A regional plant-protection service lends sprayers to small growers whose plots are too steep, wet or narrow for a tractor. It needs a battery-powered, six-rotor crop-spraying drone that two field workers can take from plot to plot in a pick-up, set up without tools and refill between flights. It buys by open tender and repairs its own aircraft, so a damaged piece must come off with ordinary hand tools.

The service already owns the packs: six cells, 195 x 75 x 65 mm, 1.5 kg. Each has two leads with 7 mm bullet contacts, a socket on red and a pin on black. Two packs fly together in series. The aircraft works in dust, wet crops and its own pesticide mist.

The maker is a light-engineering shop. It does not cut or lay up carbon fibre, and every tool must earn back its cost within two years.

| Need | Target or limit |
|---|---|
| Spray liquid | 10 L |
| Mass without packs and liquid | 10 kg |
| Take-off mass, limit of the flight class | 25 kg |
| Power in loaded hover | 2.7 kW at 44.4 V |
| Spray rate | at least 1.5 L/min |
| Spray swath | at least 3 m |
| Upward proof load at any motor | 120 N |
| Packed for transport, antennas fitted | within 750 x 750 x 800 mm |
| Loaded drop onto its feet | 100 mm, nothing bent |
| Air temperature | up to 45 °C |
| Clear filling opening | at least 60 mm |
| Number a year | 300 |
| Price without packs and radio transmitter | €4,000 |

The designer's answer:

**Six arms that must go into a pick-up**

At the target masses the loaded aircraft is 10 + 10 + 3 = 23 kg, or 226 N, so each rotor carries 38 N in hover. The 120 N proof load covers hard climbs and gusts.

Hover power sets the propellers. Six of 610 mm sweep 1.75 m², and the ideal power is 226^1.5 / √(2 x 1.2 x 1.75) = 1.66 kW. That leaves 2.7 kW for 61% overall efficiency. With 500 mm propellers I would need about 75%, which I don't trust. I put the motors 650 mm from the centre, which also puts neighbours 650 mm apart, with 40 mm between tips.

That circle has to shrink into 750 mm. Arms that fold sideways round the body lose: from a hinge 222 mm out, an arm reaches 478 mm to its motor's nose. Laid along the body's side, two opposite arms span 2 x 478 x sin 60° = 828 mm. Pull-off arms would need a power plug at each joint, and a hose joint at two. So the arms fold down 90°. The blades fold too, and lie back along their arms in foam holders.

Folded, the aircraft is about 642 x 610 x 694 mm over holders, filler cap and antennas. The price is that the motors hang 72 mm below the feet. It must be lifted to fold, and then stands on six cast noses.

**Letting lift close the joint**

The fold pin lies 22 mm below the arm's axis, so lift presses the arm's socket against its hinge block. The latch carries only the parked arm. A 9 N spring shuts it, and its hook is undercut by 6° so that the arm's weight draws it in.

At 120 N the fold sees 120 x 0.428 = 51 N m. The faces meet up to 40 mm above the pin, so the pin takes at least 1.3 kN. That is 33 MPa in double shear on a 5 mm stainless pin, but bending governs. With 8 mm lugs and a 22 mm knuckle it is 1.3 x (22 + 2 x 8) / 8 = 6.2 N m, or 500 MPa on 12.3 mm³, against 450 at yield for A2-70. The pin must be of a harder stainless, such as 17-4 PH H900, which yields at 1,170. The block stands between two plates with a 42 mm gap, and the moment leaves as about 1.2 kN in each plate, 200 N for each of six M3 screws. That is 40 MPa in shear, against at least 120 at yield.

Carbon is out, so the arm is a 30 x 1 mm tube of 6061-T6. At the socket's mouth it has 120 x 0.374 = 45 N m on 639 mm³, or 70 MPa, against 276 at yield. A 25 x 1 mm tube would hold, but bend 1.8 times as far. The plates are 2 mm phenolic laminate, routed from sheet. It needs no tool and suits the price, but costs mass.

**Drives**

Each rotor sits directly on an outrunner of 180 rpm/V, which gives 9.55 / 180 = 0.053 N m per ampere. At 20.5 A in the winding that is 1.09 N m in hover, against 1.2 rated. At its 2.5 N m peak I expect 90 N of lift. Two 6900 bearings carry the shaft, and a circlip under the lower one takes the lift.

Each motor's controller sits in the die-cast base under it. A squeezed pad leads its heat into a raised land in the casting, and silicone potting keeps spray off the board. A spoilt controller therefore costs a whole base with its motor. Rivets through base, tube and socket would make that a bench job too, so M2.5 screws lock these clamped joints, tapped into walls 2.5 mm thick. Six bases and six trays an aircraft should earn back die-casting tools. Only two arms need a hose hole in the tray, but all six have it and four get a rubber plug, so that one spare tray fits every arm. Blades are moulded in glass-filled nylon, one tool for each hand.

**Ten litres, and where it leaves**

The tank sits on the centre line, so the balance shifts little as it empties. Its upper part is 221 x 273 x 160 mm inside, or 9.7 L, and the lower step and funnel add about 2 L. At 300 a year a blow mould is hard to earn back, so I rotation-mould it in polyethylene and spin-weld two turned necks into it. Its ledges rest on the clamps that join legs and cross bars, with 3 mm of play and foam for moulding scatter.

Pressure nozzles tie droplet size to flow. I choose spinning cups, whose speed sets the droplets, fed through 1 mm jets. With 3.2 bar left behind the check valve, a jet passes 0.7 x 0.785 mm² x 25.3 m/s = 0.83 L/min. Throwing that off a 27 mm radius at 9,000 rpm takes 0.014 x 942 x 0.027² = 9.6 mN m, plus seal drag; the small DC motor is rated at 13.

The heads hang under two opposite motors, 1,296 mm apart. Fixed booms would fail in the folded state: each would point inward from a radius of 208 mm with a length of 280, and the two would cross. So each boom hinges up under its arm, held by friction and a strap.

The legs are 18 x 3 mm aluminium tube, bent outward so that the feet stand 473 mm apart instead of 254. With a 2 mm wall I estimate 82 to 94 N m in a drop at 23 kg, depending on how the feet slide, and up to 94 x √(24.8 / 23) = 98 N m at the 24.8 kg that I expect. That tube would yield at 363 mm³ x 276 MPa = 100 N m, which leaves too little for peg holes at the clamps, near the most loaded length of leg. The 3 mm wall yields at 460 mm³ x 276 MPa = 127 N m and, being stiffer, takes up to 98 x √(460 / 363) = 110. In place of pegs, a collar glued to each leg keeps its clamp from creeping down.

**Current, cables and hands**

The packs lie strapped on the hatch. Pins stand on red and sockets on black, so a pack cannot go in reversed, and a link across the outer two contacts puts the packs in series. A pack plugged across that link would be shorted, so its two contacts must go to opposite ends of the deck, too far apart for one pack's leads, which are still to be measured. The rotors have no fuse, because a blown one would drop the aircraft.

Leads and hose run inside the arms, with slack behind each hinge. A rubber disc takes their pull before the solder joints. Pump, flow meter, flight controller, receiver and antennas are bought.

Assembly starts on the bottom plate: posts, hinge blocks and boards first, then the arms with their motors, walls, motor trays, booms, tank and leg frames. The deck, latches and hatch close it, and the propellers go on last. For repair, an arm comes away after its plugs, under the hatch, and one pin; an arm with a boom also gives up its hose. With hoses, leads and their ties undone, four cross bolts release both leg frames, and then the tank.

**Check against the brief**

- Liquid, 10 L: met, about 11.7 L to the brim.
- Empty mass, 10 kg: missed. I estimate 11.8 kg, the price of laminate and aluminium in place of carbon. I see no cheap cure; can the buyer accept this mass?
- Take-off, 25 kg: 24.8 kg on estimated masses; to be weighed. Filled to the brim it would be 24.8 + 1.7 = 26.5 kg, over the limit, so the tank needs a 10 L mark.
- Hover power, 2.7 kW: missed. At 24.8 kg I expect 2.7 x (24.8 / 23)^1.5 = 3.0 kW, and 1.17 N m a motor, so close to its rating that the motors too must be tested at 45 °C. Can the buyer accept this power as well?
- Spray rate, 1.5 L/min: 1.66 by calculation; to be tested.
- Swath, 3 m: to be tested in flight.
- Proof load, 120 N: missed, since the fold pin would bend; it needs the harder steel. Tube and screws hold by calculation; hinge block, socket, casting and laminate are to be tested.
- Packed size: met, 642 x 610 x 694 mm.
- Drop, 100 mm: the plain leg tube holds by calculation, with up to 110 N m against 127 at yield. Its section at the cross bolts, weakened by two 4.1 mm holes, must still be worked out; the whole aircraft is still to be tested.
- 45 °C: to be tested. The spray board's 12 V converter is the likely weak spot.
- Filling opening: met, 68 mm.
- Set-up without tools: met; latches, straps, blades and booms work by hand.
- Repair with hand tools: met for whole arms, arm tubes, legs and tank; missed for a single motor or motor base, which are potted together, and for a boom, whose atomizer leads are soldered. On the two arms with booms these leads share a grip with the motor's, and so tie the base to the boom. Plugs must replace the atomizer's solder; can the buyer accept motor, controller and base as one spare?
- Dust and mist: to be tested.
- 300 a year: the tools are chosen for it; their payback is not costed.
- Price: not costed. Sheet laminate, stock tube, the shared motor tray and the rotation-moulded tank serve it.

**Still open**

The model that follows lacks four changes:
- A fold pin of harder stainless, on all six arms.
- A 10 L mark on the tank.
- Linked contacts at opposite ends of the deck. They are 86 mm apart, so safe plugging is missed: one pack may reach both. The packs' leads must be measured, and the link needs a way past boards and arm leads.
- Atomizer plugs. Only 10 mm lies between the motor's tabs and the boom's bung, too little for a plug, so a sealed one needs another place, with slack in the leads.

All four hold up its release, as do the buyer's answers.

design.py (build123d, millimetres) builds the pieces and their assembly, and ends with product, the parts list, where each made piece names the folder of its shop programs. Its other words: bodies: what moves as one, the first standing still; joins: how the copies of a body hold; joints: a tree, each at 0 in the pose drawn; stops: copies that meet at the end of a range; springs: their two ends; order: each copy with the way it comes from, and how far; show: about six seconds of the product at work; carries: the load of its use; yearly: how many are made in a year; spec: the ratings, loads, sizes and flows of such a product; drives: what moves each axis; tools: tool points with their payload; balances: it walks, flies, swims or balances; harnesses: wires and cables with their ends, holds and runs, cut to length. Part 1 of 4:

FILE: design.py
import functools
import math

from build123d import *


# ---- Layout. Arm 1 points along +x, the others follow anticlockwise; the filler is at the rear, +y.
MOTOR_R = 650
FOLD_R = 222
DECK_Z = 448
ARM_Z = 428
ARM_ANGLES = range(0, 360, 60)
SIDE_ANGLES = range(30, 360, 60)
BOOM_ARMS = (1, 4)
PITCH = {2.5: 0.45, 3: 0.5, 4: 0.7, 5: 0.8}
CLEARANCE = {2.5: 2.8, 3: 3.3, 4: 4.3}
LEAD_IN = 0.5
BOLT_HOLE, SUNK_HEAD = 4.1, 6.9  # close on M4; countersink for M3

PLATE = 2
BODY_GAP = 42
FLOOR_Z = DECK_Z - PLATE - BODY_GAP
BELLY_Z = FLOOR_Z - PLATE
BODY_APOTHEM = 194
CORNER_R, CORNER_TIP, CORNER_ROOT = 213, 25, 31
WALL, WALL_APOTHEM, WALL_L = 1.5, 186, 169.5
TAB_L, TAB_AT, TAB_RELIEF = 28, 30, 2.2
TAB_SLOT = (30.2, 1.7)
PORTED_SIDES = {210: -1, 330: 1}
WALL_PORT = (58, 27)
HATCH_D = 250
OPENING_D = 222
HATCH_POST_R, RIM_POST_R = 119, 180
POST_D, POST_THREAD = 6, 9
STRAP_Y, STRAP_X, STRAP_W, STRAP_T = 48, 83, 25, 1.5
OUTER_SLOT, MIDDLE_SLOT = (28, 2.5), (38, 4)
PAN_END, PAN_MIDDLE, PAN_DEPTH, PAN_RIM, PAN_T = (86, 14.5), 21, 2, 3, 3  # closes the strap slots from below
HATCH_SEAL_D, HATCH_SEAL_T, HATCH_REBATE = 230, 1, 0.7
STRAP_BOWS = {"left": [(114, 28, 14), (112, 55, 14), (66, 52, 60), (32, 59, 30), (0.2, 42, 20)], "right": [(114, 28, 14), (110, 54, 16), (60, 46, 80), (0.2, 42, 10)]}
BUCKLE = (18, 35, 3.5)
BUCKLE_AT = (94, 3.5)
POWER_Y, POWER_D, POWER_H, POWER_TAIL = 145, 12, 14, 12
BLACK_X, RED_X = (-43, 21), (-21, 43)
BULLET_D, CONTACT_D, SHROUD_BORE = 7, 8.4, 10.2  # AS150
GROMMET_HOLE, ANTENNA_HOLE, PUMP_HOLE, GROMMET_WALL, GROMMET_LIP = 10, 13, 16, 1.5, 2  # each grommet passes its leads' plugs
HOSE_PORTS = [(55, 163), (-55, 163)]
LEAD_PORT, PUMP_LEAD_PORT = (-147, -98), (-143, 97)

# ---- Electronics inside the body
VOLTS, ARM_AMPS, PHASE_AMPS, SPRAY_AMPS = 44.4, 10, 20.5, 2.5  # in hover at the target 23 kg; at 24.8 kg an arm takes about 11 A
CUP_AMPS = 1.3  # at full flow
BOARD = 1.6
TERMINALS, TERMINAL, LUG_T = [(-4, 35), (8, 52)], (10, 10, 6), 1  # plus and minus, staggered so that the lugs cannot meet
TERMINAL_PITCH, TERMINAL_PIN = 4.435, 1.85  # REDCUBE THR footprint
ARM_SOCKET_R, ARM_SOCKET_PINS = 47, (-12.6, -5.4)
PDB_APOTHEM, PDB_CORNER, PDB_STANDOFF = 62, 66, 10
PDB_HOLES = [(x, y) for x in (-33, 33) for y in (-20, 20)]
PDB_Z = FLOOR_Z + PDB_STANDOFF
SHELF = (78, 52)
SHELF_Z = PDB_Z + BOARD + PDB_STANDOFF
CONTROLLER = (54, 40, 15)
DAMPER = 2
CONTROLLER_Z = SHELF_Z + PLATE + DAMPER
SPRAY_BOARD, SPRAY_Y = (84, 44), -154
SPRAY_HOLES = [(x, y) for x in (-37.5, 37.5) for y in (-17.5, 11)]  # its screws lie ahead of the tank, so that it comes out through the hatch
RECEIVER, RECEIVER_R, RECEIVER_ANGLE = (26, 40, 12), 146, 210

# ---- Arm hinge. Origin: the face where block and socket meet, on the arm's axis; x outward.
HINGE_W, HINGE_GAP, HINGE_PLAY = 38, 22, 0.1
BLOCK_L = 61
BLOCK_TOP, BLOCK_BOTTOM = FLOOR_Z + BODY_GAP - ARM_Z, FLOOR_Z - ARM_Z
BLOCK_HEAD = 10
BLOCK_SCREWS = [(x, y) for x in (-56, -36, -16) for y in (-15, 15)]
BLOCK_THREAD = 8
BLOCK_WINDOWS, BLOCK_WINDOW = (-46, -26), (13, 33)
WIRE_BORE = 21
FOLD_Z, FOLD_PIN, KNUCKLE_R, KNUCKLE_ROOM = -22, 5, 5, 5.5
FOLD_ANGLE = 90
CATCH_PIN_L, PIN_THREAD, LATCH_PIN_L, LATCH_PIN_THREAD = 30, 7, 14, 5  # the fold pin's shoulder runs through both lugs
HEEL = 8.5  # meets the block's underside when the arm hangs
CATCH_X, CATCH_Z, CATCH_PIN, EAR_L = -4.5, 24, 4, 8.8
FLANGE_T, SOCKET_L, SOCKET_D, SOCKET_FLAT = 9, 54, 35, 14
SOCKET_BORE = 30.05
KEEL_W, KEEL_Z, KEEL_BLEND = 12, -23.5, 5.2
PINCH_X, PINCH_Z, PINCH_EAR = (24, 48), -19.8, 10
SLIT, SLIT_SAW, SLIT_END = 1.5, 32, (26, -29)
TUBE_SCREW_X, TUBE_SCREW = 29, 2.5  # tapped in walls 2.5 thick
LATCH_X, LATCH_W, LUG_W, LUG_R = 19, 20, 8, 4.5
LATCH_ANGLE = 15
LATCH_REST = BLOCK_TOP - CATCH_Z
LATCH_BELLY = 12
HOOK_UNDERCUT, HOOK_DEPTH = math.tan(math.radians(6)), 3.6  # the arm's weight draws the hook shut
STOP_GAP = 0.3  # the parked arm hangs on the hook; lift shuts this gap, and so the hook's toe can pass the catch pin
HOOK_X = CATCH_X - LATCH_X - CATCH_PIN / 2
LATCH_OUTLINE = [(HOOK_X + HOOK_DEPTH * HOOK_UNDERCUT, -HOOK_DEPTH), (HOOK_X - 0.5, -HOOK_DEPTH), (-31.5, 2, 1), (-11, 27, 11.5), (3, 6, 3.2), (15, 6, 3.2), (17.5, 10.5, 1), (33, 13, 1), (33.5, 10, 1), (21, 1.5, 6),
                 (LATCH_BELLY, (LATCH_REST + LATCH_BELLY * math.sin(math.radians(LATCH_ANGLE))) / math.cos(math.radians(LATCH_ANGLE))),
                 (0, -4.8, 3.2), (-3.5, LATCH_REST), (-6.5, LATCH_REST), (-6.5, 10.5, 6), (-19, 10.5, 6), (HOOK_X - 1.5 * HOOK_UNDERCUT, 1.5, 3.2)]
LATCH_SLOT = (-12, 11, 7)  # from x, to x, up to z
SPRING_X, SPRING_D, SPRING_WIRE, SPRING_L, SPRING_FREE, SPRING_SEAT, SPRING_SINK = 16.5, 7, 0.8, 11.5, 14.5, 7.8, 1
SPRING_COILS = 5  # 3 N/mm, 9 N as fitted

TUBE_D, TUBE_WALL = 30, 1
TUBE_END = -44
TUBE_L = MOTOR_R + TUBE_END - FOLD_R - FLANGE_T
GRIP_X, GRIP_T, GRIP_SQUEEZE = TUBE_END - 4, 5, 0.8  # rubber disc that takes the leads' pull
GRIP_HOLES = {"supply": (-6, -5.5, 7), "signal": (6, -8, 3.6), "hose": (3.5, 0, 5.8), "atomizer": (9.5, 3, 3.6)}

# ---- Motor base and controller tray. Origin: the rotor's axis at the height of the arm's.
BASE_R, BASE_H, TRAY_H, BASE_WALL, BASE_DECK, BASE_DRAFT = 37, 19, 15, 1.6, 2, 2.5
CLAMP_X, CLAMP_HALF, CLAMP_R, CLAMP_TOP, NECK_X = -94, 23.5, 17.8, 17.5, -48
CLAMP_GAP, CLAMP_PAD, SKIRT_H, SKIRT_X = 0.4, 8, 4, CLAMP_X - 0.5
CLAMP_SCREWS = [(x, y) for x in (-87, -77) for y in (-19.5, 19.5)]
RIB_X = [x for x in range(-92, -40, 5) if x not in dict(CLAMP_SCREWS)]
NOSE_R, NOSE_HALF, NOSE_H = 50, 21, 8
NOSE_SCREWS = [(37.5, -16), (37.5, 16)]
BOSS_R, NOSE_BOSS_R = 3.6, 4.2
BASE_SCREW_X = -67
FIN_X, FIN_H = range(-29, 32, 5), 3
FORK_SCREWS = [(x, y) for x in (-14, 6) for y in (-19, 19)]
FORK_BOSS_H = 12
LENS_W, LENS_H, LENS_RIM, LENS_FLANGE = 26, 10, 1.8, 1.4
LENS_SINK = 0.5  # the folded aircraft stands on the cast noses, clear of the lenses
TRAY_DRAINS, TRAY_DRAIN = [(-26.5, 0), (28.5, 0)], 2.5  # between the fins

# ---- Motor controller, potted in the base with its parts hanging down
ESC_D, ESC_Z = 67, 13.5
ESC_HOLES = [(x, y) for x in (-18.5, 18.5) for y in (-23, 23)]
PHASE_R, PHASE_ANGLES, PHASE_HOLE = 27, (-12, 0, 12), 4
PHASE_PADS = [(10, y) for y in (13, 0, -13)]  # all leads are soldered on the open side; nothing stands on the board's back
SUPPLY_PADS, SIGNAL_PADS = [(-28.5, 3.6), (-28.5, -3.6)], [(-24.2, -13), (-27, -13)]
LINK_CANS, LINK_CAN_D = [(x, y) for x in (-6.8, 6.8) for y in (-24.8, 24.8)], 10
FET_X, HEAT_PAD, HEAT_GAP = 2, (12, 42, 1.5), 1.2
LAND, LAND_Z, LAND_R = (16, 44), ESC_Z + HEAT_GAP, 13.2  # takes the bridge's heat, and shuts the motor's pilot
DAM_Z, POTTING_Z = 7, 7.5
PHASE_WIRE, SUPPLY_WIRE, SIGNAL_WIRE = 2.9, 3.7, 1.2

# ---- Flanged bush that guides hose and leads down into the boom
GUIDE_BORE = 15
GUIDE_OD = 17  # housing bore
GUIDE_L = 17  # length in all, flange included
GUIDE_FLANGE = 23  # flange diameter
GUIDE_T = 1  # flange thickness
GUIDE_CH = 0.8  # length of the lead-in outside
HOSE_HOLE_X, HOSE_HOLE, BUSH_PLAY = -3, GUIDE_OD, 0.5

# ---- Outrunner 6215, 24 slots and 28 magnets
FOOT_CIRCLE, PILOT_D, PILOT_H, PILOT_DEPTH = 35, 25, 1.5, 1.7
STATOR_D, STATOR_BORE, STATOR_YOKE, STATOR_Z, STATOR_H, SLOTS = 62, 28, 42, 27, 15, 24
TOOTH_W, SHOE_T, SLOT_GAP = 2.8, 1.2, 2
COIL_R, COIL_L, COIL_W, COIL_END = 25.5, 7.6, 5.4, 2.5
LINKS_Z = STATOR_Z - COIL_END - 0.3
BELL_D, RING_BORE, RING_Z, RING_TOP, BELL_TOP = 72, 68, 22.5, 45.5, 50
MAGNETS, MAGNET_W, AIR_GAP = 28, 5.6, 0.4
BEARING_BORE, BEARING_D, BEARING_W, BEARING_SPLIT = 10, 22, 6, 13.8
BEARING_Z, BEARING_SEAT = (23, 35.5), 21.99  # 22 M7
COLUMN_TOP = BEARING_Z[1] + BEARING_W
PRESS, RING_PRESS, BOND_GAP = 0.03, 0.09, 0.04  # the stator is bonded: a press fit would close the bearing inside it
FAN_CHANNELS, FAN_W, FAN_FROM, FAN_TOP = 12, 6.5, 19, 47.5
CIRCLIP_GROOVE, CIRCLIP_SLOT, CIRCLIP_T = 9.6, 1.1, 1
SHAFT_END, SHAFT_HEAD, SHAFT_HEAD_H, SHAFT_BORE = 20, 13, 1.5, 6
HUB_OUTSIDE = [(STATOR_BORE / 2 - LEAD_IN, COLUMN_TOP), ((STATOR_BORE - BOND_GAP) / 2, COLUMN_TOP - 1), ((STATOR_BORE - BOND_GAP) / 2, STATOR_Z), (20.7, STATOR_Z),
               (20.7, BASE_H + 2.5), (34, BASE_H + 2.5), (34, BASE_H)]
HUB_PILOT = [(PILOT_D / 2 - 0.4, BASE_H - PILOT_H), (PILOT_D / 2 - 0.05, BASE_H - PILOT_H + 0.35), (PILOT_D / 2 - 0.05, BASE_H)]
HUB_UPPER_SEAT = [(BEARING_D / 2 + 0.3, COLUMN_TOP), (BEARING_SEAT / 2, COLUMN_TOP - LEAD_IN), (BEARING_SEAT / 2, BEARING_Z[1]), (10, BEARING_Z[1])]
HUB_LOWER_SEAT = [(BEARING_D / 2 + 0.3, BASE_H - PILOT_H), (BEARING_SEAT / 2, BASE_H - PILOT_H + LEAD_IN), (BEARING_SEAT / 2, BEARING_Z[0] + BEARING_W), (10, BEARING_Z[0] + BEARING_W)]
BELL_UNDER, BELL_BOSS_R, BELL_LIP_R, BELL_COLLAR_R = 43, 14.5, 32, 6.5
BELL_OUTSIDE = [(BELL_COLLAR_R, COLUMN_TOP), (BELL_COLLAR_R, BELL_UNDER), (RING_BORE / 2 - 0.3, BELL_UNDER), ((RING_BORE + RING_PRESS) / 2, BELL_UNDER + LEAD_IN),
                ((RING_BORE + RING_PRESS) / 2, RING_TOP), (BELL_D / 2, RING_TOP), (BELL_D / 2, BELL_TOP - 1.3)]
BELL_CROWN = [(BELL_D / 2 - 2, BELL_TOP), (BELL_D / 2, BELL_TOP - 1.3)]
SHAFT_OUTSIDE = [(BEARING_BORE / 2 - LEAD_IN, SHAFT_END), (BEARING_BORE / 2, SHAFT_END + LEAD_IN), (BEARING_BORE / 2, COLUMN_TOP + 0.2), ((BEARING_BORE + PRESS) / 2, COLUMN_TOP + 1),
                 ((BEARING_BORE + PRESS) / 2, BELL_TOP), (SHAFT_HEAD / 2 - 0.03, BELL_TOP), (SHAFT_HEAD / 2 - 0.03, BELL_TOP + SHAFT_HEAD_H)]

# ---- Folding propeller, 610 across
PROP_SCREWS = [(x, y) for x in (-8.5, 8.5) for y in (-7, 7)]
BLADE_Y, BLADE_PIN, BLADE_PIN_L = 24, 5, 20
PROP_END_R, PROP_DISC_R, PROP_WAIST, PROP_BLEND, PROP_PLATE = 11, 15, 15, 3.5, 4
PILLAR = (9, 29)
BLADE_SEAT_D, BLADE_SEAT_H = 10, 2.5  # lifts the trailing edge clear of the bell
EYE_R, EYE_T, SHANK_T, SHANK_L = 9, 8, 6, 40
EYE_BUSH_D, EYE_BORE, EYE_RAMP = 7, 5.05, (1.5, 4.5)
WASHER_T, WAVE_GAP = 1, 0.6
BLADE_SEAT_Z = BELL_TOP + PROP_PLATE + BLADE_SEAT_H
BLADE_Z = BLADE_SEAT_Z + WASHER_T + EYE_T / 2
CAP_Z = BLADE_Z + EYE_T / 2 + WAVE_GAP
CAP_PLATE, CAP_H, CAP_RIB, CAP_SCREW_Y = 3.5, 6.4, (11, 60), 11.5
BLADE_TOE_IN = 1.5
BLADE_SPREAD = 90 + BLADE_TOE_IN
BLADE_SWING = 193  # from stowed, through spread, until the shank meets the hub's pillar
BLADE_EDGE = 0.9
# Span from the pivot; leading edge y, z; trailing edge y, z; height of the back over the chord
BLADE_ROWS = [(6, 5, 0, -5, 0, 1.6), (14, 11, 1, -13, -2.2, 2.4), (22, 17, 2.6, -21.5, -4.6, 2.9), (33, 21, 4.4, -28, -6.8, 3.2), (50, 22, 6.2, -30, -10.2, 3.3),
              (78, 22.5, 6.8, -29.5, -10.8, 3.2), (115, 22, 5.8, -26.5, -8.8, 3), (155, 20, 4.4, -22, -6.3, 2.6), (195, 18, 3.2, -17.5, -4.3, 2.2),
              (230, 16, 2.3, -14, -3, 1.8), (255, 14, 1.7, -11, -2.2, 1.5), (270, 12, 1.3, -9, -1.8, 1.2), (278, 9, 0.9, -6.5, -1.3, 0.9), (281, 5, 0.3, -3, -0.8, 0.5)]

# ---- Blade holder of firm EVA foam, 45 Shore C, in the arm's cross-section
HOLDER_R, HOLDER_T = 400, 15
HOLDER_OUTLINE = [(26, -19, 4), (40, 6, 12), (40, 77, 8)]
HOLDER_BORE, HOLDER_MOUTH, HOLDER_NOTCH = 27, 18, 4.2
HOLDER_SLOT, HOLDER_SLOT_Y, HOLDER_TOOTH = (32, 5.6), 18.2, 7
HOLDER_PULL = 75

# ---- Spray boom, drawn stowed. Origin: its pivot; x outward.
BOOM_R, BOOM_Z, BOOM_OFFSET, BOOM_ANGLE = 634, 392, -14, 90
BOOM_D, BOOM_WALL = 16, 1
BOOM_SLOT_X, BOOM_SLOT = -102, (30, 8.5)
FORK_TOP = ARM_Z - TRAY_H - FIN_H - BOOM_Z
FORK_X, FORK_W, FORK_GAP, FORK_R, FORK_ROUND, FORK_BRIDGE = (-9, 31), 28, 21.6, 5, 8, 22
SLEEVE_D, SLEEVE_WALL, PIVOT_SLEEVE_L = 6, 0.9, 3.8  # slides in one cheek, so that the nut sets the friction
FORK_FLANGE_W, FORK_FLANGE_T = 46, 3
FORK_HOLES = [(x + MOTOR_R - BOOM_R, y) for x, y in FORK_SCREWS]
FORK_HOSE_X = HOSE_HOLE_X + MOTOR_R - BOOM_R
WRIST_W, WRIST_END, WRIST_SEAT, WRIST_BORE = 20, -25, -7, 14
WRIST_EAR_W, WRIST_EAR_Z, WRIST_SCREW = 10, -31, (-11, -27.3)
WRIST_OUTLINE = [(WRIST_END, -24.2), (-17, -24.2, 3.2), (-17, WRIST_EAR_Z, 2), (-FORK_R, WRIST_EAR_Z), (-FORK_R, -4.6), (4.6, -4.6, 4.5), (4.6, FORK_R, 4.9),
                 (-9, FORK_R), (-15, -4, 3.2), (WRIST_END, -4)]
BAND_R, BAND_W = (471, 527), 25

# ---- Atomizer. Origin: the housing's underside; z toward the boom, x toward the feed pipe.
HEAD_DROP = 260
HEAD_D, HEAD_H, HEAD_FLOOR, HEAD_BORE = 48, 33, 5, 28.4
HEAD_OUTSIDE = [(HEAD_D / 2 - 0.4, HEAD_H), (HEAD_D / 2, HEAD_H - 0.4), (HEAD_D / 2, 4), (26, 3), (26, 0)]
HEAD_GROOVES, HEAD_GROOVE = (7, 14), (2, 1)
CAN_D, CAN_L, CAN_BOSS, CAN_BOSS_H, CAN_SHAFT, CAN_SHAFT_L, CAN_SCREW, CAN_TAB_Y, CAN_TAB_H = 27.7, 37.8, 10, 2, 2.3, 12, 8, 7, 3
SEAL_BORE, SEAL_D, SEAL_W, SHAFT_HOLE = 4, 8, 2, 4.5  # lip seal on the spindle's neck
WEEP_HOLE, WEEP_Z = 1.5, HEAD_FLOOR + 0.8
JET_D, JET_Z, PASSAGE_D = 1, 14, 3  # passes 0.9 L/min at the pump's full 3.5 bar, which takes 0.011 N m at the cup
FEED_R, FEED_BORE, FEED_THREAD, CONE_THREAD = 19, 2.5, 13, 8
CONE_TOP, CONE_SEAT, CONE_SCREW_Z = 62, 50, 37
CONE_OUTSIDE = [(9.2, CONE_TOP), (9.7, CONE_TOP - LEAD_IN), (9.7, 52), (HEAD_D / 2, 38), (HEAD_D / 2, HEAD_H)]
CONE_INSIDE = [(CAN_D / 2 + 0.6, HEAD_H), (CAN_D / 2 + 0.1, HEAD_H + LEAD_IN), (CAN_D / 2 + 0.1, 44), (7, 49)]  # close on the can, whose heat it leads to the boom
BUNG, BUNG_TOP, BOOM_DRAIN = (3.4, 14.8, 8), CONE_TOP + 2, 3  # shuts the boom above the motor; what runs down the boom leaves just over it
FEED_TOP = 86
FEED_NECK = (4.2, FEED_TOP - 8, FEED_TOP - 3.5)  # behind the hose barb: across, from, to
FEED_OUTSIDE = [(1.8, FEED_TOP), (2.6, FEED_TOP - 3), (2.6, FEED_NECK[1]), (3, FEED_NECK[1]), (3, HEAD_H)]
FEED_STUD = [(2, HEAD_H - 12.2), (2.5, HEAD_H - 11.7), (2.5, HEAD_H - 1.5), (2, HEAD_H - 1.5), (2, HEAD_H)]
CUP_FLOOR, CUP_END = -18, -20
CUP_OUTSIDE = [(13, CUP_END), (27, -4), (27, -1)]
CUP_INSIDE = [(26, -1), (25.5, -3.5), (12.5, CUP_FLOOR)]
SPINDLE_D, SPINDLE_SHOULDER, SPINDLE_TOP, SPINDLE_BORE_L, SPINDLE_SCREW_Z = 8, -1, 2.5, 10.5, -4.2
SPINDLE_NECK = [(SEAL_BORE / 2 - 0.2, SPINDLE_TOP), (SEAL_BORE / 2, SPINDLE_TOP - LEAD_IN), (SEAL_BORE / 2, SPINDLE_SHOULDER)]
SPINDLE_OUTSIDE = [(1.55, -24.2), (2, -23.75), (2, CUP_FLOOR), (SPINDLE_D / 2, CUP_FLOOR), (SPINDLE_D / 2, SPINDLE_SHOULDER)]
BOOM_L = HEAD_DROP - CONE_SEAT + WRIST_SEAT
BOOM_DRAIN_X = BUNG_TOP + BOOM_DRAIN / 2 - CONE_SEAT - BOOM_L

# ---- Landing gear
LEG_XY, LEG_D, LEG_WALL = 127, 18, 3
LEG_ANGLES = range(45, 360, 90)
LEG_HOLE_ANGLES = (45, 135)  # two cross holes, so that one leg serves every corner
KNEE_Z, KNEE_R, KNEE_ANGLE = 159, 70, 54
FOOT_D, FOOT_L = 22, 24
LEG_FLANGE_D, LEG_FLANGE_T, LEG_CIRCLE, LEG_SOCKET_D, LEG_SOCKET_L, LEG_BOLT_Z = 40, 5, 31, 22, 48, -24
LEG_SOCKET_OUTSIDE = [(LEG_SOCKET_D / 2 - LEAD_IN, -LEG_SOCKET_L), (LEG_SOCKET_D / 2, LEAD_IN - LEG_SOCKET_L), (LEG_SOCKET_D / 2, -LEG_FLANGE_T - 1),
                      (LEG_SOCKET_D / 2 + 1, -LEG_FLANGE_T), (LEG_FLANGE_D / 2, -LEG_FLANGE_T), (LEG_FLANGE_D / 2, 0)]
LEG_SOCKET_INSIDE = [(LEG_D / 2 + 0.55, -LEG_SOCKET_L), (LEG_D / 2 + 0.05, LEAD_IN - LEG_SOCKET_L), (LEG_D / 2 + 0.05, 0)]
LEG_CUP_D, LEG_CUP_H, LEG_CUP_FLOOR = 22, 7, 1.5  # each leg runs on to a cup under the deck, so that both plates take a knock
LEG_CUP_INSIDE = [(LEG_D / 2 + 1, -LEG_CUP_H), (LEG_D / 2 + 0.1, 0.9 - LEG_CUP_H), (LEG_D / 2 + 0.1, -LEG_CUP_FLOOR)]
LEG_TOP = DECK_Z - PLATE - LEG_CUP_FLOOR - 0.5
KNEE_END = (KNEE_R * (1 - math.cos(math.radians(KNEE_ANGLE))), KNEE_Z - KNEE_R * math.sin(math.radians(KNEE_ANGLE)))
SHIN_L = (KNEE_END[1] - FOOT_D / 2) / math.cos(math.radians(KNEE_ANGLE))
BAR_Z, BAR_D, BAR_WALL = 218, 16, 1
BAR_L = 2 * LEG_XY - LEG_D - 1
TEE_WALL, TEE_H, TEE_L, TEE_GAP, TEE_EAR_T, TEE_EAR_R = 2.5, 22, 39, 0.4, 8, 4
TEE_SCREWS, TEE_PILOT = [(15, 0), (-32, -13.5)], 2.3
PEG_D, PEG_L, PEG_HOLE, BAR_PEG_X = 3, 2, 3.3, -24  # pegs keep the tees in place on the bars
LEG_COLLAR_D, LEG_COLLAR_L = 22, 8  # glued collars keep the tees from creeping down the legs under the tank

# ---- Tank and plumbing
TANK_W, TANK_L, TANK_TOP, TANK_WALL, TANK_CORNER, TANK_EDGE = 226, 278, 394, 2.6, 11, 9
TANK_PLAY = 3  # a side, for a moulding that strays by 1%; foam takes it up
LEDGE_Z = BAR_Z + BAR_D / 2 + TEE_WALL
KEEL_L = 2 * (LEG_XY - BAR_D / 2 - TEE_WALL - TANK_PLAY)
FUNNEL_TOP, FUNNEL_Z, FUNNEL_W = 210, 156, 72
SPOUT_W, SPOUT_TOP, SPOUT_ROOT_Z, SPOUT_TIP_Z = 96, 379, 305, 350
FILLER_Y, FILLER_D, FILLER_PITCH, FILLER_TOP, FILLER_HOLE = 267, 80, 3, 406, 68
SUMP_D, SUMP_PITCH, SUMP_Z, SUMP_HOLE = 48, 2, 131, 34
GASKET, GASKET_GAP, SPONGE, SPONGE_GAP, CAP_EDGE = 2, 1.6, 3, 2, 2.5  # solid EPDM at the sump, closed-cell EPDM sponge at the filler
FILLER_RIM, SUMP_RIM = 3, 1  # narrow, so that a hand seats the caps
LID_D, LID_H, LID_TOP, VENT_HOLE = 96, 28, 4, 3
VENT_PORT, VENT_PORT_R, VENT_SEAT = 1.5, 4.5, (4.5, 2)  # air comes in under an umbrella valve
LID_FLUTES, LID_FLUTE, LID_FLUTE_L, LID_FLUTE_R = 24, 8, 20, 51  # finger grip
SUMP_CAP_D, SUMP_CAP_H, SUMP_CAP_FLOOR = 58, 27, 8
SUMP_FLUTES, SUMP_FLUTE_R = 12, 31.5
THREAD_RELIEF, NECK_FLANGE, NECK_SPIGOT = 6, 2.5, 2
G14, G14_PITCH = 13.16, 1.337  # G1/4 pipe thread
OUTLET_Z = 108
OUTLET_RISE = SUMP_Z - GASKET_GAP - SUMP_CAP_FLOOR - OUTLET_Z
OUTLET_REACH, PUSH_IN = 24, 14
STUB_D, STUB_WALL, STUB_L = 8, 1, 68
DRAIN_Y = -84
METER_L = 56
CUSHION, CUSHION_X = (20, 150, BELLY_Z - TANK_TOP + 1), 88  # drawn squeezed to about half, like the keel's
KEEL_CUSHION = (40, LEG_XY - KEEL_L / 2 + 0.5, 10)
SUCTION_D = 12
PUMP_FEET = [(x, z) for z in (29, -29) for x in (-68, -28)]
PUMP_Z, PUMP_STAND, PUMP_FOOT, PUMP_PORT = BAR_Z - 29, 26, 4, 36
PUMP_Y = LEG_XY + BAR_D / 2 + PLATE + PUMP_STAND
PUMP_PLATE, PUMP_PLATE_X = (66, 72), -48
BAR_SLEEVE_L, BAR_SLEEVE_END = 14.5, math.sqrt((BAR_D / 2 - BAR_WALL) ** 2 - (SLEEVE_D / 2) ** 2)  # sleeves keep the bolts from crushing the bar
SPLITTER_REACH = 20
SPLITTER_Z = PUMP_Z + PUMP_PORT + STUB_L - 2 * PUSH_IN + SPLITTER_REACH
AUX_X, AUX_PLUG = -43, (12, 5.2, 10.2)
BAR_TIE_X, TIE_T, TIE_W = 37, 1, 3.6

# ---- Antenna masts. Origin: on the deck, between the middle screws of hinge blocks 1 and 4.
MAST_X, MAST_SCREW_Y = BLOCK_SCREWS[3]
CROSS_L, CROSS_W, CROSS_T, CROSS_HUB, CROSS_SLOT = 44, 8, 3, 15, 8
MAST_D, MAST_FROM, MAST_TO, MAST_FLAT, MAST_FLAT_L = 4, 16, 157, 0.5, 9
MAST_SOCKET_OUTSIDE = [(5, 31), (7, 24), (7, 9), (6, 8), (6, CROSS_T)]
SEAT_TOP, SEAT_SCREW_Z = 160, 152.5
SEAT_OUTSIDE = [(4.5, 148), (5, 148.5), (5, 156), (7, 158), (16, 158), (16, SEAT_TOP)]
PUCK_D, PUCK_H, PUCK_CROWN = 62, 14, 42

UP, DOWN, FORE, AFT, RIGHT, LEFT = (0, 0, 1), (0, 0, -1), (0, -1, 0), (0, 1, 0), (1, 0, 0), (-1, 0, 0)
CONTROLLER_PORTS = {"radio": (-17, -20, FORE, 3), "throttles": (0, -20, FORE, 10), "spray": (17, -20, FORE, 6), "antenna 1": (27, 0, RIGHT, 6), "antenna 2": (-27, 0, LEFT, 6)}
STANDING = (Align.CENTER, Align.CENTER, Align.MIN)
HANGING = (Align.CENTER, Align.CENTER, Align.MAX)


# ---------------------------------------------------------------- Features that many pieces share


def polar(r, angle, across=0):
    c, s = math.cos(math.radians(angle)), math.sin(math.radians(angle))
    return r * c - across * s, r * s + across * c


def level(points, z):
    return [(x, y, z) for x, y in points]


def outline(corners, plane=Plane.XY):
    """A sketch through corners (u, v) or (u, v, radius)."""
    points = [c[:2] for c in corners]
    clockwise = sum((b[0] - a[0]) * (b[1] + a[1]) for a, b in zip(points, points[1:] + points[:1])) > 0
    with BuildSketch(plane) as sketch:
        Polygon(*(points[::-1] if clockwise else points), align=None)
        for u, v, radius in (c for c in corners if len(c) == 3):
            fillet(sketch.vertices().sort_by_distance((u, v, 0))[0], radius)
    return sketch.sketch


def turn(corners, mode=Mode.ADD):
    """Revolves a half section (r, z) about z."""
    revolve(outline(corners, Plane.XZ), Axis.Z, mode=mode)


def rod(at, along, d, length, mode=Mode.ADD):
    with Locations(Plane(at, z_dir=along)):
        Cylinder(d / 2, length, align=STANDING, mode=mode)


def drill(places, along, d, depth):
    with Locations(*[Plane(at, z_dir=along) for at in places]):
        Cylinder(d / 2, depth, align=STANDING, mode=Mode.SUBTRACT)


def tap(places, along, d, depth):
    """Blind threads, drilled four pitches deeper."""
    drill(places, along, d - PITCH[d], depth + 4 * PITCH[d])
    drill(places, along, d, depth)


def countersink(at, along, d):
    with Locations(Plane(at, z_dir=along)):
        Cone(d / 2, 0, d / 2, align=STANDING, mode=Mode.SUBTRACT)


def wedge(x, z0, size0, z1, size1):
    """A drafted rib or pad: a rectangle at z0 that narrows to another at z1."""
    (a, b), (c, d) = size0, size1
    return Solid.make_wedge(a, z1 - z0, b, (a - c) / 2, (b - d) / 2, (a + c) / 2, (b + d) / 2, Plane((x - a / 2, b / 2, z0), RIGHT, FORE))


BLOCK_HOLES = [polar(FOLD_R + x, a, y) for a in ARM_ANGLES for x, y in BLOCK_SCREWS]
MAST_HOLES = [polar(FOLD_R + MAST_X, ARM_ANGLES[n - 1], y) for n in BOOM_ARMS for y in (-MAST_SCREW_Y, MAST_SCREW_Y)]
HATCH_POSTS = [polar(HATCH_POST_R, a) for a in ARM_ANGLES]
RIM_POSTS = [polar(RIM_POST_R, a) for a in SIDE_ANGLES]
SPRAY_POSTS = [(x, y + SPRAY_Y) for x, y in SPRAY_HOLES]
LEG_PLACES = [(LEG_XY, LEG_XY), (-LEG_XY, LEG_XY), (-LEG_XY, -LEG_XY), (LEG_XY, -LEG_XY)]
LEG_FLANGE_HOLES = [polar(LEG_CIRCLE / 2, a) for a in (90, 210, 330)]
LEG_HOLES = [(x + u * y / LEG_XY, y + v * y / LEG_XY) for x, y in LEG_PLACES for u, v in LEG_FLANGE_HOLES]
VENT_PORTS = [polar(VENT_PORT_R, a) for a in range(0, 360, 120)]
BAR_PEGS = (-LEG_XY - BAR_PEG_X, LEG_XY + BAR_PEG_X)
PHASE_LEADS = [polar(PHASE_R, a) for a in PHASE_ANGLES]
FOOT_SCREWS = [polar(FOOT_CIRCLE / 2, a) for a in range(45, 360, 90)]


# ---------------------------------------------------------------- Body


@functools.cache
def body_plate():
    """What top and bottom plate share: the outline, the walls' slots and the holes for blocks and posts."""
    root = (BODY_APOTHEM - CORNER_ROOT / 2) / math.cos(math.radians(30))
    corner = [(root, -CORNER_ROOT, 6), (CORNER_R, -CORNER_TIP, 3), (CORNER_R, CORNER_TIP, 3), (root, CORNER_ROOT, 6)]
    with BuildPart() as plate:
        extrude(outline([(*polar(r, a, across), blend) for a in ARM_ANGLES for r, across, blend in corner]), PLATE)
        with BuildSketch():
            with PolarLocations(WALL_APOTHEM, 6, SIDE_ANGLES[0]), Locations((0, -TAB_AT), (0, TAB_AT)):
                SlotOverall(*TAB_SLOT, rotation=90)
        extrude(amount=PLATE, mode=Mode.SUBTRACT)
        drill(level(BLOCK_HOLES + HATCH_POSTS + RIM_POSTS, 0), UP, CLEARANCE[3], PLATE)
    return plate.part


def make_top_plate():
    with BuildPart() as plate:
        add(body_plate())
        Hole(OPENING_D / 2)
        drill([(0, 0, PLATE)], DOWN, HATCH_SEAL_D, HATCH_REBATE)
        drill([(x, POWER_Y, 0) for x in BLACK_X + RED_X], UP, POWER_D, PLATE)
    return plate.part


def make_bottom_plate():
    with BuildPart() as plate:
        add(body_plate())
        drill(level(LEG_HOLES + PDB_HOLES + SPRAY_POSTS, 0), UP, CLEARANCE[3], PLATE)
        drill(level(HOSE_PORTS + [LEAD_PORT], 0), UP, GROMMET_HOLE, PLATE)
        drill(level([PUMP_LEAD_PORT], 0), UP, PUMP_HOLE, PLATE)
        drill(level(LEG_PLACES, 0), UP, LEG_D + 0.4, PLATE)
    return plate.part


def make_side_wall():
    with BuildPart() as wall:
        with BuildSketch():
            with Locations((0, BODY_GAP / 2)):
                Rectangle(WALL_L, BODY_GAP)
                with GridLocations(2 * TAB_AT, 0, 2, 1):
                    Rectangle(TAB_L, BODY_GAP + 2 * PLATE - 0.4)
                    with GridLocations(TAB_L + TAB_RELIEF, BODY_GAP, 2, 2):
                        Circle(TAB_RELIEF / 2, mode=Mode.SUBTRACT)
        extrude(amount=WALL / 2, both=True)
    return wall.part


def make_ported_wall():
    with BuildPart() as wall:
        add(make_side_wall())
        with Locations(WALL_PORT):
            Hole(ANTENNA_HOLE / 2)
    return wall.part


def make_hatch():
    with BuildPart() as hatch:
        with BuildSketch():
            Circle(HATCH_D / 2)
            with GridLocations(2 * STRAP_X, 2 * STRAP_Y, 2, 2):
                SlotOverall(*OUTER_SLOT, rotation=90, mode=Mode.SUBTRACT)
            with GridLocations(0, 2 * STRAP_Y, 1, 2):
                SlotOverall(*MIDDLE_SLOT, rotation=90, mode=Mode.SUBTRACT)
        extrude(amount=PLATE)
        drill(level(HATCH_POSTS, 0), UP, CLEARANCE[3], PLATE)
    return hatch.part


def make_hatch_seal():
    return ring(OPENING_D + 0.4, HATCH_SEAL_D - 0.4, HATCH_SEAL_T)


def pan_plan(grow=0):
    x, y = (size + grow for size in PAN_END)
    half = [(x, -y, 3.2 + grow), (x, y, 3.2 + grow), (0, PAN_MIDDLE + grow, 60)]
    return outline(half + [(-u, -v, r) for u, v, r in half], Plane.XY.offset(PAN_T))


def make_strap_pan():
    with BuildPart() as pan:
        extrude(pan_plan(PAN_RIM), -PAN_T)
        extrude(pan_plan(), -PAN_DEPTH, mode=Mode.SUBTRACT)
    return pan.part


def make_post():
    with BuildPart() as post:
        Cylinder(POST_D / 2, BODY_GAP, align=STANDING)
        chamfer(post.edges().filter_by(GeomType.CIRCLE), 0.3)
        tap([(0, 0, 0)], UP, 3, POST_THREAD)
        tap([(0, 0, BODY_GAP)], DOWN, 3, POST_THREAD)
    return post.part


def make_shelf():
    with BuildPart() as shelf:
        with BuildSketch():
            RectangleRounded(*SHELF, 6)
        extrude(amount=PLATE)
        drill(level(PDB_HOLES, 0), UP, CLEARANCE[3], PLATE)
    return shelf.part


PDB_OUTLINE = [polar(PDB_CORNER, a, side * 2 * (PDB_APOTHEM - PDB_CORNER * math.cos(math.radians(30)))) for a in SIDE_ANGLES for side in (-1, 1)]


def make_distribution_board():
    with BuildPart() as board:
        extrude(outline(PDB_OUTLINE), BOARD)
        drill(level(PDB_HOLES, 0), UP, 3.2, BOARD)
        drill(level(TERMINALS, 0), UP, CLEARANCE[4], BOARD)
        with Locations(TERMINALS), GridLocations(TERMINAL_PITCH, TERMINAL_PITCH, 3, 3):
            Hole(TERMINAL_PIN / 2)
        drill([(*polar(ARM_SOCKET_R, a, y), 0) for a in ARM_ANGLES for y in ARM_SOCKET_PINS], UP, 2.7, BOARD)  # XT60 pins
    return board.part


def make_spray_board():
    with BuildPart() as board:
        Box(*SPRAY_BOARD, BOARD, align=STANDING)
        drill(level(SPRAY_HOLES, 0), UP, 3.2, BOARD)
    return board.part


def make_motor_board():
    with BuildPart() as board:
        Cylinder(ESC_D / 2, BOARD, align=STANDING)
        drill(level(ESC_HOLES, 0), UP, 2.7, BOARD)
        drill(level(PHASE_LEADS, 0), UP, PHASE_HOLE, BOARD)
    return board.part


# ---------------------------------------------------------------- Arms


def make_hinge_block():
    ear_top = CATCH_Z + EAR_L / 2
    low, high = FOLD_Z - KNUCKLE_R, FOLD_Z + KNUCKLE_R
    side = [(-BLOCK_L, BLOCK_BOTTOM), (-KNUCKLE_R, BLOCK_BOTTOM), (-KNUCKLE_R, low), (0, low), (0, ear_top, 4.3), (-EAR_L, ear_top, 4.3), (-EAR_L, BLOCK_TOP), (-BLOCK_L, BLOCK_TOP)]
    with BuildPart() as block:
        extrude(outline(side, Plane.XZ), HINGE_W / 2, both=True)
        rod((0, -HINGE_W / 2, FOLD_Z), AFT, 2 * KNUCKLE_R, HINGE_W)
        with Locations((0, 0, BLOCK_TOP)):  # between the ears
            Box(4 * EAR_L, HINGE_GAP, 2 * EAR_L, align=STANDING, mode=Mode.SUBTRACT)
        with Locations((0, 0, FOLD_Z)):  # between the lugs
            Box(2 * KNUCKLE_ROOM, HINGE_GAP, 2 * KNUCKLE_ROOM, mode=Mode.SUBTRACT)
        with BuildSketch(Plane.YZ):  # its corners run out round above the knuckle
            with Locations((0, high)):
                RectangleRounded(HINGE_GAP, 6, 2.2)
        extrude(amount=-KNUCKLE_ROOM, mode=Mode.SUBTRACT)
        with BuildSketch():  # the leads' channel
            with Locations((-BLOCK_HEAD - BLOCK_L / 2, 0)):
                RectangleRounded(BLOCK_L, HINGE_GAP, 6.5)
        extrude(amount=BODY_GAP, both=True, mode=Mode.SUBTRACT)
        with BuildSketch(Plane.XZ):
            with Locations([(x, (BLOCK_TOP + BLOCK_BOTTOM) / 2) for x in BLOCK_WINDOWS]):
                RectangleRounded(*BLOCK_WINDOW, 4.5)
        extrude(amount=HINGE_W, both=True, mode=Mode.SUBTRACT)
        drill([(0, 0, 0)], LEFT, WIRE_BORE, 2 * BLOCK_HEAD)
        countersink((0, 0, 0), LEFT, WIRE_BORE + 2)
        tap(level(BLOCK_SCREWS, BLOCK_TOP), DOWN, 3, BLOCK_THREAD)
        tap(level(BLOCK_SCREWS, BLOCK_BOTTOM), UP, 3, BLOCK_THREAD)
        drill([(0, -HINGE_W / 2, FOLD_Z)], AFT, FOLD_PIN, HINGE_W)
        drill([(CATCH_X, 0, CATCH_Z)], FORE, CATCH_PIN, HINGE_W)
        drill([(CATCH_X, 0, CATCH_Z)], AFT, CATCH_PIN - 1, HINGE_W)
    return block.part


def make_arm_socket():
    r = SOCKET_D / 2
    reach = math.hypot(SOCKET_FLAT / 2, BLOCK_TOP)
    touch = polar(r, math.degrees(math.atan2(BLOCK_TOP, SOCKET_FLAT / 2) - math.acos(r / reach)))
    heel_x = FOLD_Z - BLOCK_BOTTOM
    with BuildPart() as socket:
        with BuildSketch(Plane.YZ.offset(FLANGE_T)) as sleeve:
            Circle(r)
            Rectangle(KEEL_W, -KEEL_Z, align=(Align.CENTER, Align.MAX))
            fillet([v for v in sleeve.vertices() if KEEL_Z + 1 < v.Y < -1], KEEL_BLEND)
            Polygon(touch, (SOCKET_FLAT / 2, BLOCK_TOP), (-SOCKET_FLAT / 2, BLOCK_TOP), (-touch[0], touch[1]), (0, 0), align=None)
        extrude(amount=SOCKET_L - FLANGE_T)
        with BuildSketch(Plane.XZ):  # parts the keel into two ears
            with Locations((sum(PINCH_X) / 2, -r - 0.3)):
                RectangleRounded(PINCH_X[1] - PINCH_X[0] - PINCH_EAR, 20, 3.2, align=(Align.CENTER, Align.MAX))
        extrude(amount=r, both=True, mode=Mode.SUBTRACT)
        half, low = HINGE_W / 2, FOLD_Z + KNUCKLE_ROOM
        extrude(outline([(-half, low), (half, low), (half, BLOCK_TOP, 3), (-half, BLOCK_TOP, 3)], Plane.YZ.offset(STOP_GAP)), FLANGE_T - STOP_GAP)
        knuckle = [(STOP_GAP, low), (STOP_GAP, FOLD_Z), (0, FOLD_Z - KNUCKLE_R), (heel_x, FOLD_Z - KNUCKLE_R), (heel_x, FOLD_Z - HEEL), (FLANGE_T, FOLD_Z - HEEL), (FLANGE_T, low)]
        extrude(outline(knuckle, Plane.XZ), HINGE_GAP / 2 - HINGE_PLAY, both=True)
        rod((0, HINGE_PLAY - HINGE_GAP / 2, FOLD_Z), AFT, 2 * KNUCKLE_R, HINGE_GAP - 2 * HINGE_PLAY)
        with BuildSketch(Plane.XZ):  # the latch's lug
            with Locations((LATCH_X, CATCH_Z)):
                Circle(LUG_R)
                Rectangle(2 * LUG_R, -LATCH_REST, align=(Align.CENTER, Align.MAX))
        extrude(amount=LUG_W / 2, both=True)
        drill([(SOCKET_L, 0, 0)], LEFT, SOCKET_BORE, SOCKET_L - FLANGE_T)
        countersink((SOCKET_L, 0, 0), LEFT, SOCKET_BORE + 2 * LEAD_IN)
        drill([(0, 0, 0)], RIGHT, WIRE_BORE, FLANGE_T)
        countersink((STOP_GAP, 0, 0), RIGHT, WIRE_BORE + 2)
        with BuildSketch(Plane.XZ):
            SlotCenterPoint((SOCKET_L, SLIT_END[1]), SLIT_END, SLIT_SAW)
        extrude(amount=SLIT / 2, both=True, mode=Mode.SUBTRACT)
        for x, z, d in ((0, FOLD_Z, FOLD_PIN), (LATCH_X, CATCH_Z, CATCH_PIN), (TUBE_SCREW_X, 0, TUBE_SCREW)):
            drill([(x, -half, z)], AFT, d, HINGE_W)
        drill([(x, 0, PINCH_Z) for x in PINCH_X], AFT, 3, half)
        drill([(x, 0, PINCH_Z) for x in PINCH_X], FORE, CLEARANCE[3], half)
        drill([(x, -KEEL_W / 2 + 0.5, PINCH_Z) for x in PINCH_X], FORE, 6, half)
        drill([(LATCH_X + SPRING_X, 0, BLOCK_TOP)], DOWN, SPRING_SEAT, SPRING_SINK)
    return socket.part


def make_latch():
    x0, x1, top = LATCH_SLOT
    with BuildPart() as latch:
        extrude(outline(LATCH_OUTLINE, Plane.XZ), LATCH_W / 2, both=True)
        with BuildSketch(Plane(((x0 + x1) / 2, 0, top))):
            RectangleRounded(x1 - x0, LUG_W + 2 * HINGE_PLAY, 3.2)
        extrude(amount=-LATCH_W, mode=Mode.SUBTRACT)
        drill([(0, 0, 0)], FORE, CATCH_PIN, LATCH_W)
        drill([(0, 0, 0)], AFT, CATCH_PIN - 1, LATCH_W)
        drill([(SPRING_X, 0, LATCH_REST - SPRING_SINK + SPRING_L)], DOWN, SPRING_SEAT, SPRING_L)
    return latch.part


def make_arm_tube():
    with BuildPart() as tube:
        rod((0, 0, 0), RIGHT, TUBE_D, TUBE_L)
        drill([(0, 0, 0)], RIGHT, TUBE_D - 2 * TUBE_WALL, TUBE_L)
        drill([(TUBE_SCREW_X - FLANGE_T, -TUBE_D, 0)], AFT, CLEARANCE[TUBE_SCREW], 2 * TUBE_D)
        drill([(TUBE_L + BASE_SCREW_X - TUBE_END, 0, 0)], UP, CLEARANCE[TUBE_SCREW], TUBE_D)
    return tube.part


def make_lead_grip():
    with BuildPart() as grip:
        Cylinder(TUBE_D / 2 - TUBE_WALL + GRIP_SQUEEZE / 2, GRIP_T, align=STANDING)
        for u, v, d in GRIP_HOLES.values():
            drill([(u, v, 0)], UP, d, GRIP_T)
    return grip.part


def make_blade_holder():
    with BuildPart() as holder:
        with BuildSketch():
            add(outline(HOLDER_OUTLINE + [(-u, v, r) for u, v, r in HOLDER_OUTLINE[::-1]]))
            Circle(HOLDER_BORE / 2, mode=Mode.SUBTRACT)
            Rectangle(HOLDER_MOUTH, TUBE_D, align=(Align.CENTER, Align.MAX), mode=Mode.SUBTRACT)
            with PolarLocations(HOLDER_BORE / 2 + 1, 5, 0, 225):
                SlotOverall(2 * HOLDER_NOTCH, HOLDER_NOTCH, mode=Mode.SUBTRACT)
            with Locations((-HOLDER_SLOT_Y, BLADE_Z), (HOLDER_SLOT_Y, BLADE_Z)):
                RectangleRounded(*HOLDER_SLOT, HOLDER_NOTCH / 2, mode=Mode.SUBTRACT)
                with Locations((0, HOLDER_SLOT[1] / 2)), GridLocations(HOLDER_TOOTH, 0, 4, 1):
                    SlotOverall(2 * HOLDER_NOTCH, HOLDER_NOTCH, rotation=90, mode=Mode.SUBTRACT)
        extrude(amount=HOLDER_T)
    return holder.part


# ---------------------------------------------------------------- Drives

LEAN = math.tan(math.radians(BASE_DRAFT))


def base_plan(inset=0.0, tail=NECK_X):
    """The outline of base and tray where they meet: drum, nose, and the neck back to tail."""
    half, r = CLAMP_HALF - inset, BASE_R - inset
    shoulder = polar(r, 124)
    with BuildSketch() as plan:
        Circle(NOSE_R - inset)
        Rectangle(NOSE_R + 1, 2 * (NOSE_HALF - inset), align=(Align.MIN, Align.CENTER), mode=Mode.INTERSECT)
        Circle(r)
        side = [shoulder, (NECK_X + 3.5, half, 4), (tail + inset, half)]
        add(outline(side + [(c[0], -c[1], *c[2:]) for c in side[::-1]]))
    return plan.sketch

def saddle():
    """Half of the tube clamp, with its screw pads and cooling ribs."""
    pad_x = (CLAMP_SCREWS[0][0] + CLAMP_SCREWS[-1][0]) / 2
    wide = 2 * CLAMP_HALF - 0.6
    with BuildPart() as half:
        rod((CLAMP_X, 0, 0), RIGHT, 2 * CLAMP_R, -CLAMP_X - BASE_R + 8)
        extrude(outline([(CLAMP_X, 0), (0, 0), (0, CLAMP_TOP), (CLAMP_X + CLAMP_TOP * LEAN, CLAMP_TOP)], Plane.XZ), BASE_R, both=True, mode=Mode.INTERSECT)
        add(wedge(pad_x, 0, (20, wide - 0.2), CLAMP_PAD, (19.4, wide - 1)))
        add([wedge(x, 0, (2.8, wide), CLAMP_PAD - 1, (2.2, wide - 0.6)) for x in RIB_X])
        add([wedge(x, CLAMP_PAD - 1, (2.2, wide - 0.6), CLAMP_TOP, (1.3, 17)) for x in RIB_X])
    return half.part


def nose(inset):
    """The base's sloping nose, or with an inset the room under it."""
    with BuildPart() as hood:
        turn([(0, 0), (NOSE_R - inset, 0), (NOSE_R - inset - (NOSE_H - inset / 2) * LEAN, NOSE_H - inset / 2), (BASE_R + 1 - inset / 3, BASE_H - 1 - inset), (0, BASE_H - 1 - inset)])
        half = NOSE_HALF - inset
        extrude(outline([(-half, 0), (half, 0), (half - BASE_H * LEAN, BASE_H), (BASE_H * LEAN - half, BASE_H)], Plane.YZ), NOSE_R + 1, mode=Mode.INTERSECT)
    return hood.part


@functools.cache
def base_skin():
    with BuildPart() as skin:
        with BuildSketch():
            add(base_plan(0.1, SKIRT_X))
            Rectangle(-2 * CLAMP_X, 2 * BASE_R, align=(Align.MAX, Align.CENTER), mode=Mode.INTERSECT)
        extrude(amount=SKIRT_H, taper=BASE_DRAFT)
        turn([(0, 0), (BASE_R, 0), (BASE_R - BASE_H * LEAN, BASE_H, 0.8), (0, BASE_H)])
        add(nose(0))
        add(saddle())
        with Locations((0, 0, BASE_H)):  # the pilot is cored, with stock
            Cone(PILOT_D / 2 - 0.7, PILOT_D / 2 - 0.5, PILOT_DEPTH - 0.4, align=HANGING, mode=Mode.SUBTRACT)
    return skin.part


def tube_seat():
    """Cuts the half bore that grips the arm, and the leads' way beyond the tube's end."""
    r = TUBE_D / 2
    revolve(outline([(CLAMP_X - 1, 0), (CLAMP_X - 1, r), (TUBE_END, r), (TUBE_END + 1, r - 2.5), (-BASE_R + 10, r - 2.5), (-BASE_R + 10, 0)]), Axis.X, mode=Mode.SUBTRACT)


@functools.cache
def base_room():
    ceiling, r = BASE_H - BASE_DECK, BASE_R - BASE_WALL
    with BuildPart() as room:
        turn([(0, 0), (r, 0), (r - ceiling * LEAN, ceiling, 1), (0, ceiling)])
        add(nose(BASE_WALL))
        with Locations(level(NOSE_SCREWS, 0)):
            Cone(NOSE_BOSS_R, NOSE_BOSS_R + BASE_H * LEAN, BASE_H, align=STANDING, mode=Mode.SUBTRACT)
        with Locations(level(ESC_HOLES, ESC_Z)):
            Cone(2.7, 3, ceiling - ESC_Z, align=STANDING, mode=Mode.SUBTRACT)
        with BuildSketch(Plane.XY.offset(LAND_Z)):
            RectangleRounded(*LAND, 1)
        extrude(amount=ceiling - LAND_Z, taper=-2 * BASE_DRAFT, mode=Mode.SUBTRACT)
        with Locations((0, 0, LAND_Z)):
            Cone(LAND_R, LAND_R + 0.2, ceiling - LAND_Z, align=STANDING, mode=Mode.SUBTRACT)
    return room.part


@functools.cache
def base_casting():
    r, root = BASE_R - BASE_WALL, TUBE_D / 2 - 2
    with BuildPart() as dam:  # across the leads' way; it holds the potting while the base lies on its back
        turn([(r - DAM_Z * LEAN, DAM_Z), (r + 1.2, DAM_Z), (r + 1.6, root), (r - root * LEAN, root)])
        Box(2 * BASE_R, 22, root, align=(Align.MAX, Align.CENTER, Align.MIN), mode=Mode.INTERSECT)
    with BuildPart() as base:
        add(base_skin())
        add(base_room(), mode=Mode.SUBTRACT)
        tube_seat()
        add(dam.part)
        with Locations((CLAMP_X, 0, 0)):  # the gap that lets the screws squeeze the tube
            Box(2 * (NECK_X - 1.5 - CLAMP_X), 2 * BASE_R, 2 * CLAMP_GAP, mode=Mode.SUBTRACT)
    return base.part


def make_motor_base():
    with BuildPart() as base:
        add(base_casting())
        drill([(0, 0, BASE_H)], DOWN, PILOT_D, PILOT_DEPTH)
        drill(level(FOOT_SCREWS, ESC_Z), UP, CLEARANCE[4], BASE_H)
        drill(level(PHASE_LEADS, ESC_Z), UP, PHASE_HOLE, BASE_H)
        drill(level(ESC_HOLES, ESC_Z), UP, 2.5, BASE_H)
        drill(level(CLAMP_SCREWS, 0), UP, CLEARANCE[3], BASE_H)
        drill([(BASE_SCREW_X, 0, 0)], UP, TUBE_SCREW, BASE_H)
        tap(level(NOSE_SCREWS, 0), UP, 3, 7.5)
    return base.part


def make_potting():
    """Covers both faces of the motor board and all its joints, and seals the phase leads' holes."""
    face = ESC_Z - BOARD
    with BuildPart() as resin:
        add(base_room())
        split(bisect_by=Plane.XY.offset(POTTING_Z))
        drill([(0, 0, face)], UP, ESC_D, BOARD)
        with Locations((FET_X, 0, ESC_Z)):
            Box(*HEAT_PAD, align=STANDING, mode=Mode.SUBTRACT)
        drill(level(FOOT_SCREWS, BASE_H - BASE_DECK), DOWN, *BUTTON_HEADS[4][:2])
        drill(level(ESC_HOLES, face), DOWN, *BUTTON_HEADS[2.5][:2])
        drill(level(LINK_CANS, face), DOWN, LINK_CAN_D, face)  # the rooms of the board's smaller parts are left out
        for at in level(PHASE_LEADS, face):
            rod(at, UP, PHASE_HOLE, BASE_H - face)
        drill(level(PHASE_LEADS, 0), UP, PHASE_WIRE, BASE_H)
        for leads, d in ((PHASE_PADS, PHASE_WIRE), (SUPPLY_PADS, SUPPLY_WIRE), (SIGNAL_PADS, SIGNAL_WIRE)):
            drill([(x, -y, face) for x, y in leads], DOWN, d, face)
    return resin.part


@functools.cache
def tray_skin():
    """The tray is modelled rim down, like the base, and turned over when fitted."""
    top = TRAY_H + FIN_H
    with BuildPart() as fins:
        add([wedge(x, TRAY_H, (2.2, 2 * BASE_R), top, (1.6, 2 * BASE_R)) for x in FIN_X])
        extrude(Plane.XY.offset(TRAY_H) * base_plan(3.5), FIN_H, taper=15, mode=Mode.INTERSECT)
    with BuildPart() as skin:
        extrude(base_plan(), TRAY_H, taper=BASE_DRAFT)
        chamfer(skin.faces().sort_by(Axis.Z)[-1].edges(), 1.5)
        extrude(base_plan(0.1, SKIRT_X), SKIRT_H, taper=BASE_DRAFT)
        add(saddle())
        add(fins.part)
        with Locations(level(FORK_SCREWS, TRAY_H)):
            Cone(BOSS_R - 0.4, BOSS_R - 0.7, FIN_H, align=STANDING)
        with Locations((HOSE_HOLE_X, 0, TRAY_H)):
            Cone(HOSE_HOLE / 2 + 3.2, HOSE_HOLE / 2 + 2.9, FIN_H, align=STANDING)
    return skin.part


def lens_window(grow=0.0):
    half = LENS_W / 2 + grow
    return outline([(-half, 0), (half, 0), (half - 1.5, LENS_H + grow, 2), (1.5 - half, LENS_H + grow, 2)], Plane.YZ.offset(NOSE_R - 9))


@functools.cache
def tray_casting():
    floor = TRAY_H - BASE_WALL
    with BuildPart() as room:
        extrude(base_plan(BASE_WALL), floor, taper=BASE_DRAFT)
        with Locations(level(NOSE_SCREWS, 0)):
            Cone(NOSE_BOSS_R, NOSE_BOSS_R + TRAY_H * LEAN, TRAY_H, align=STANDING, mode=Mode.SUBTRACT)
        with Locations(level(FORK_SCREWS, TRAY_H + FIN_H - FORK_BOSS_H)):
            Cone(BOSS_R - 0.7, BOSS_R, FORK_BOSS_H, align=STANDING, mode=Mode.SUBTRACT)
    with BuildPart() as tray:
        add(tray_skin())
        add(room.part, mode=Mode.SUBTRACT)
        tube_seat()
        extrude(lens_window(), 10, mode=Mode.SUBTRACT)
    return tray.part


def make_controller_tray():
    top = TRAY_H + FIN_H
    with BuildPart() as tray:
        add(tray_casting())
        drill(level(CLAMP_SCREWS, 0), UP, 3, TRAY_H)
        drill(level(NOSE_SCREWS, 0), UP, CLEARANCE[3], top)
        drill([(HOSE_HOLE_X, 0, 0)], UP, HOSE_HOLE, top)
        drill(level(TRAY_DRAINS, 0), UP, TRAY_DRAIN, top)
        tap(level(FORK_SCREWS, top), DOWN, 3, 7)
    return tray.part


def nose_round(inset):
    """All that lies further in than inset from the front of the tray's nose."""
    with BuildPart() as cone:
        Cone(NOSE_R - inset, NOSE_R - inset - TRAY_H * LEAN, TRAY_H, align=STANDING, rotation=(0, 0, 180))
    return cone.part


def make_lamp_lens():
    with BuildPart() as flange:
        extrude(lens_window(LENS_RIM), 10)
        add(nose_round(BASE_WALL + 0.05), mode=Mode.INTERSECT)
    with BuildPart() as lens:
        extrude(lens_window(-0.1), 10)
        add(nose_round(LENS_SINK), mode=Mode.INTERSECT)
        add(flange.part)
        add(nose_round(BASE_WALL + LENS_FLANGE), mode=Mode.SUBTRACT)
    return lens.part


def make_stator_hub():
    with BuildPart() as hub:
        turn(HUB_OUTSIDE + HUB_PILOT[::-1] + HUB_LOWER_SEAT + HUB_UPPER_SEAT[::-1])
        drill(level(FOOT_SCREWS, BASE_H), UP, 4, STATOR_Z - BASE_H)  # motor foot: four M4 on a 35 circle
        drill(level(PHASE_LEADS, BASE_H), UP, PHASE_HOLE, STATOR_Z - BASE_H)
    return hub.part
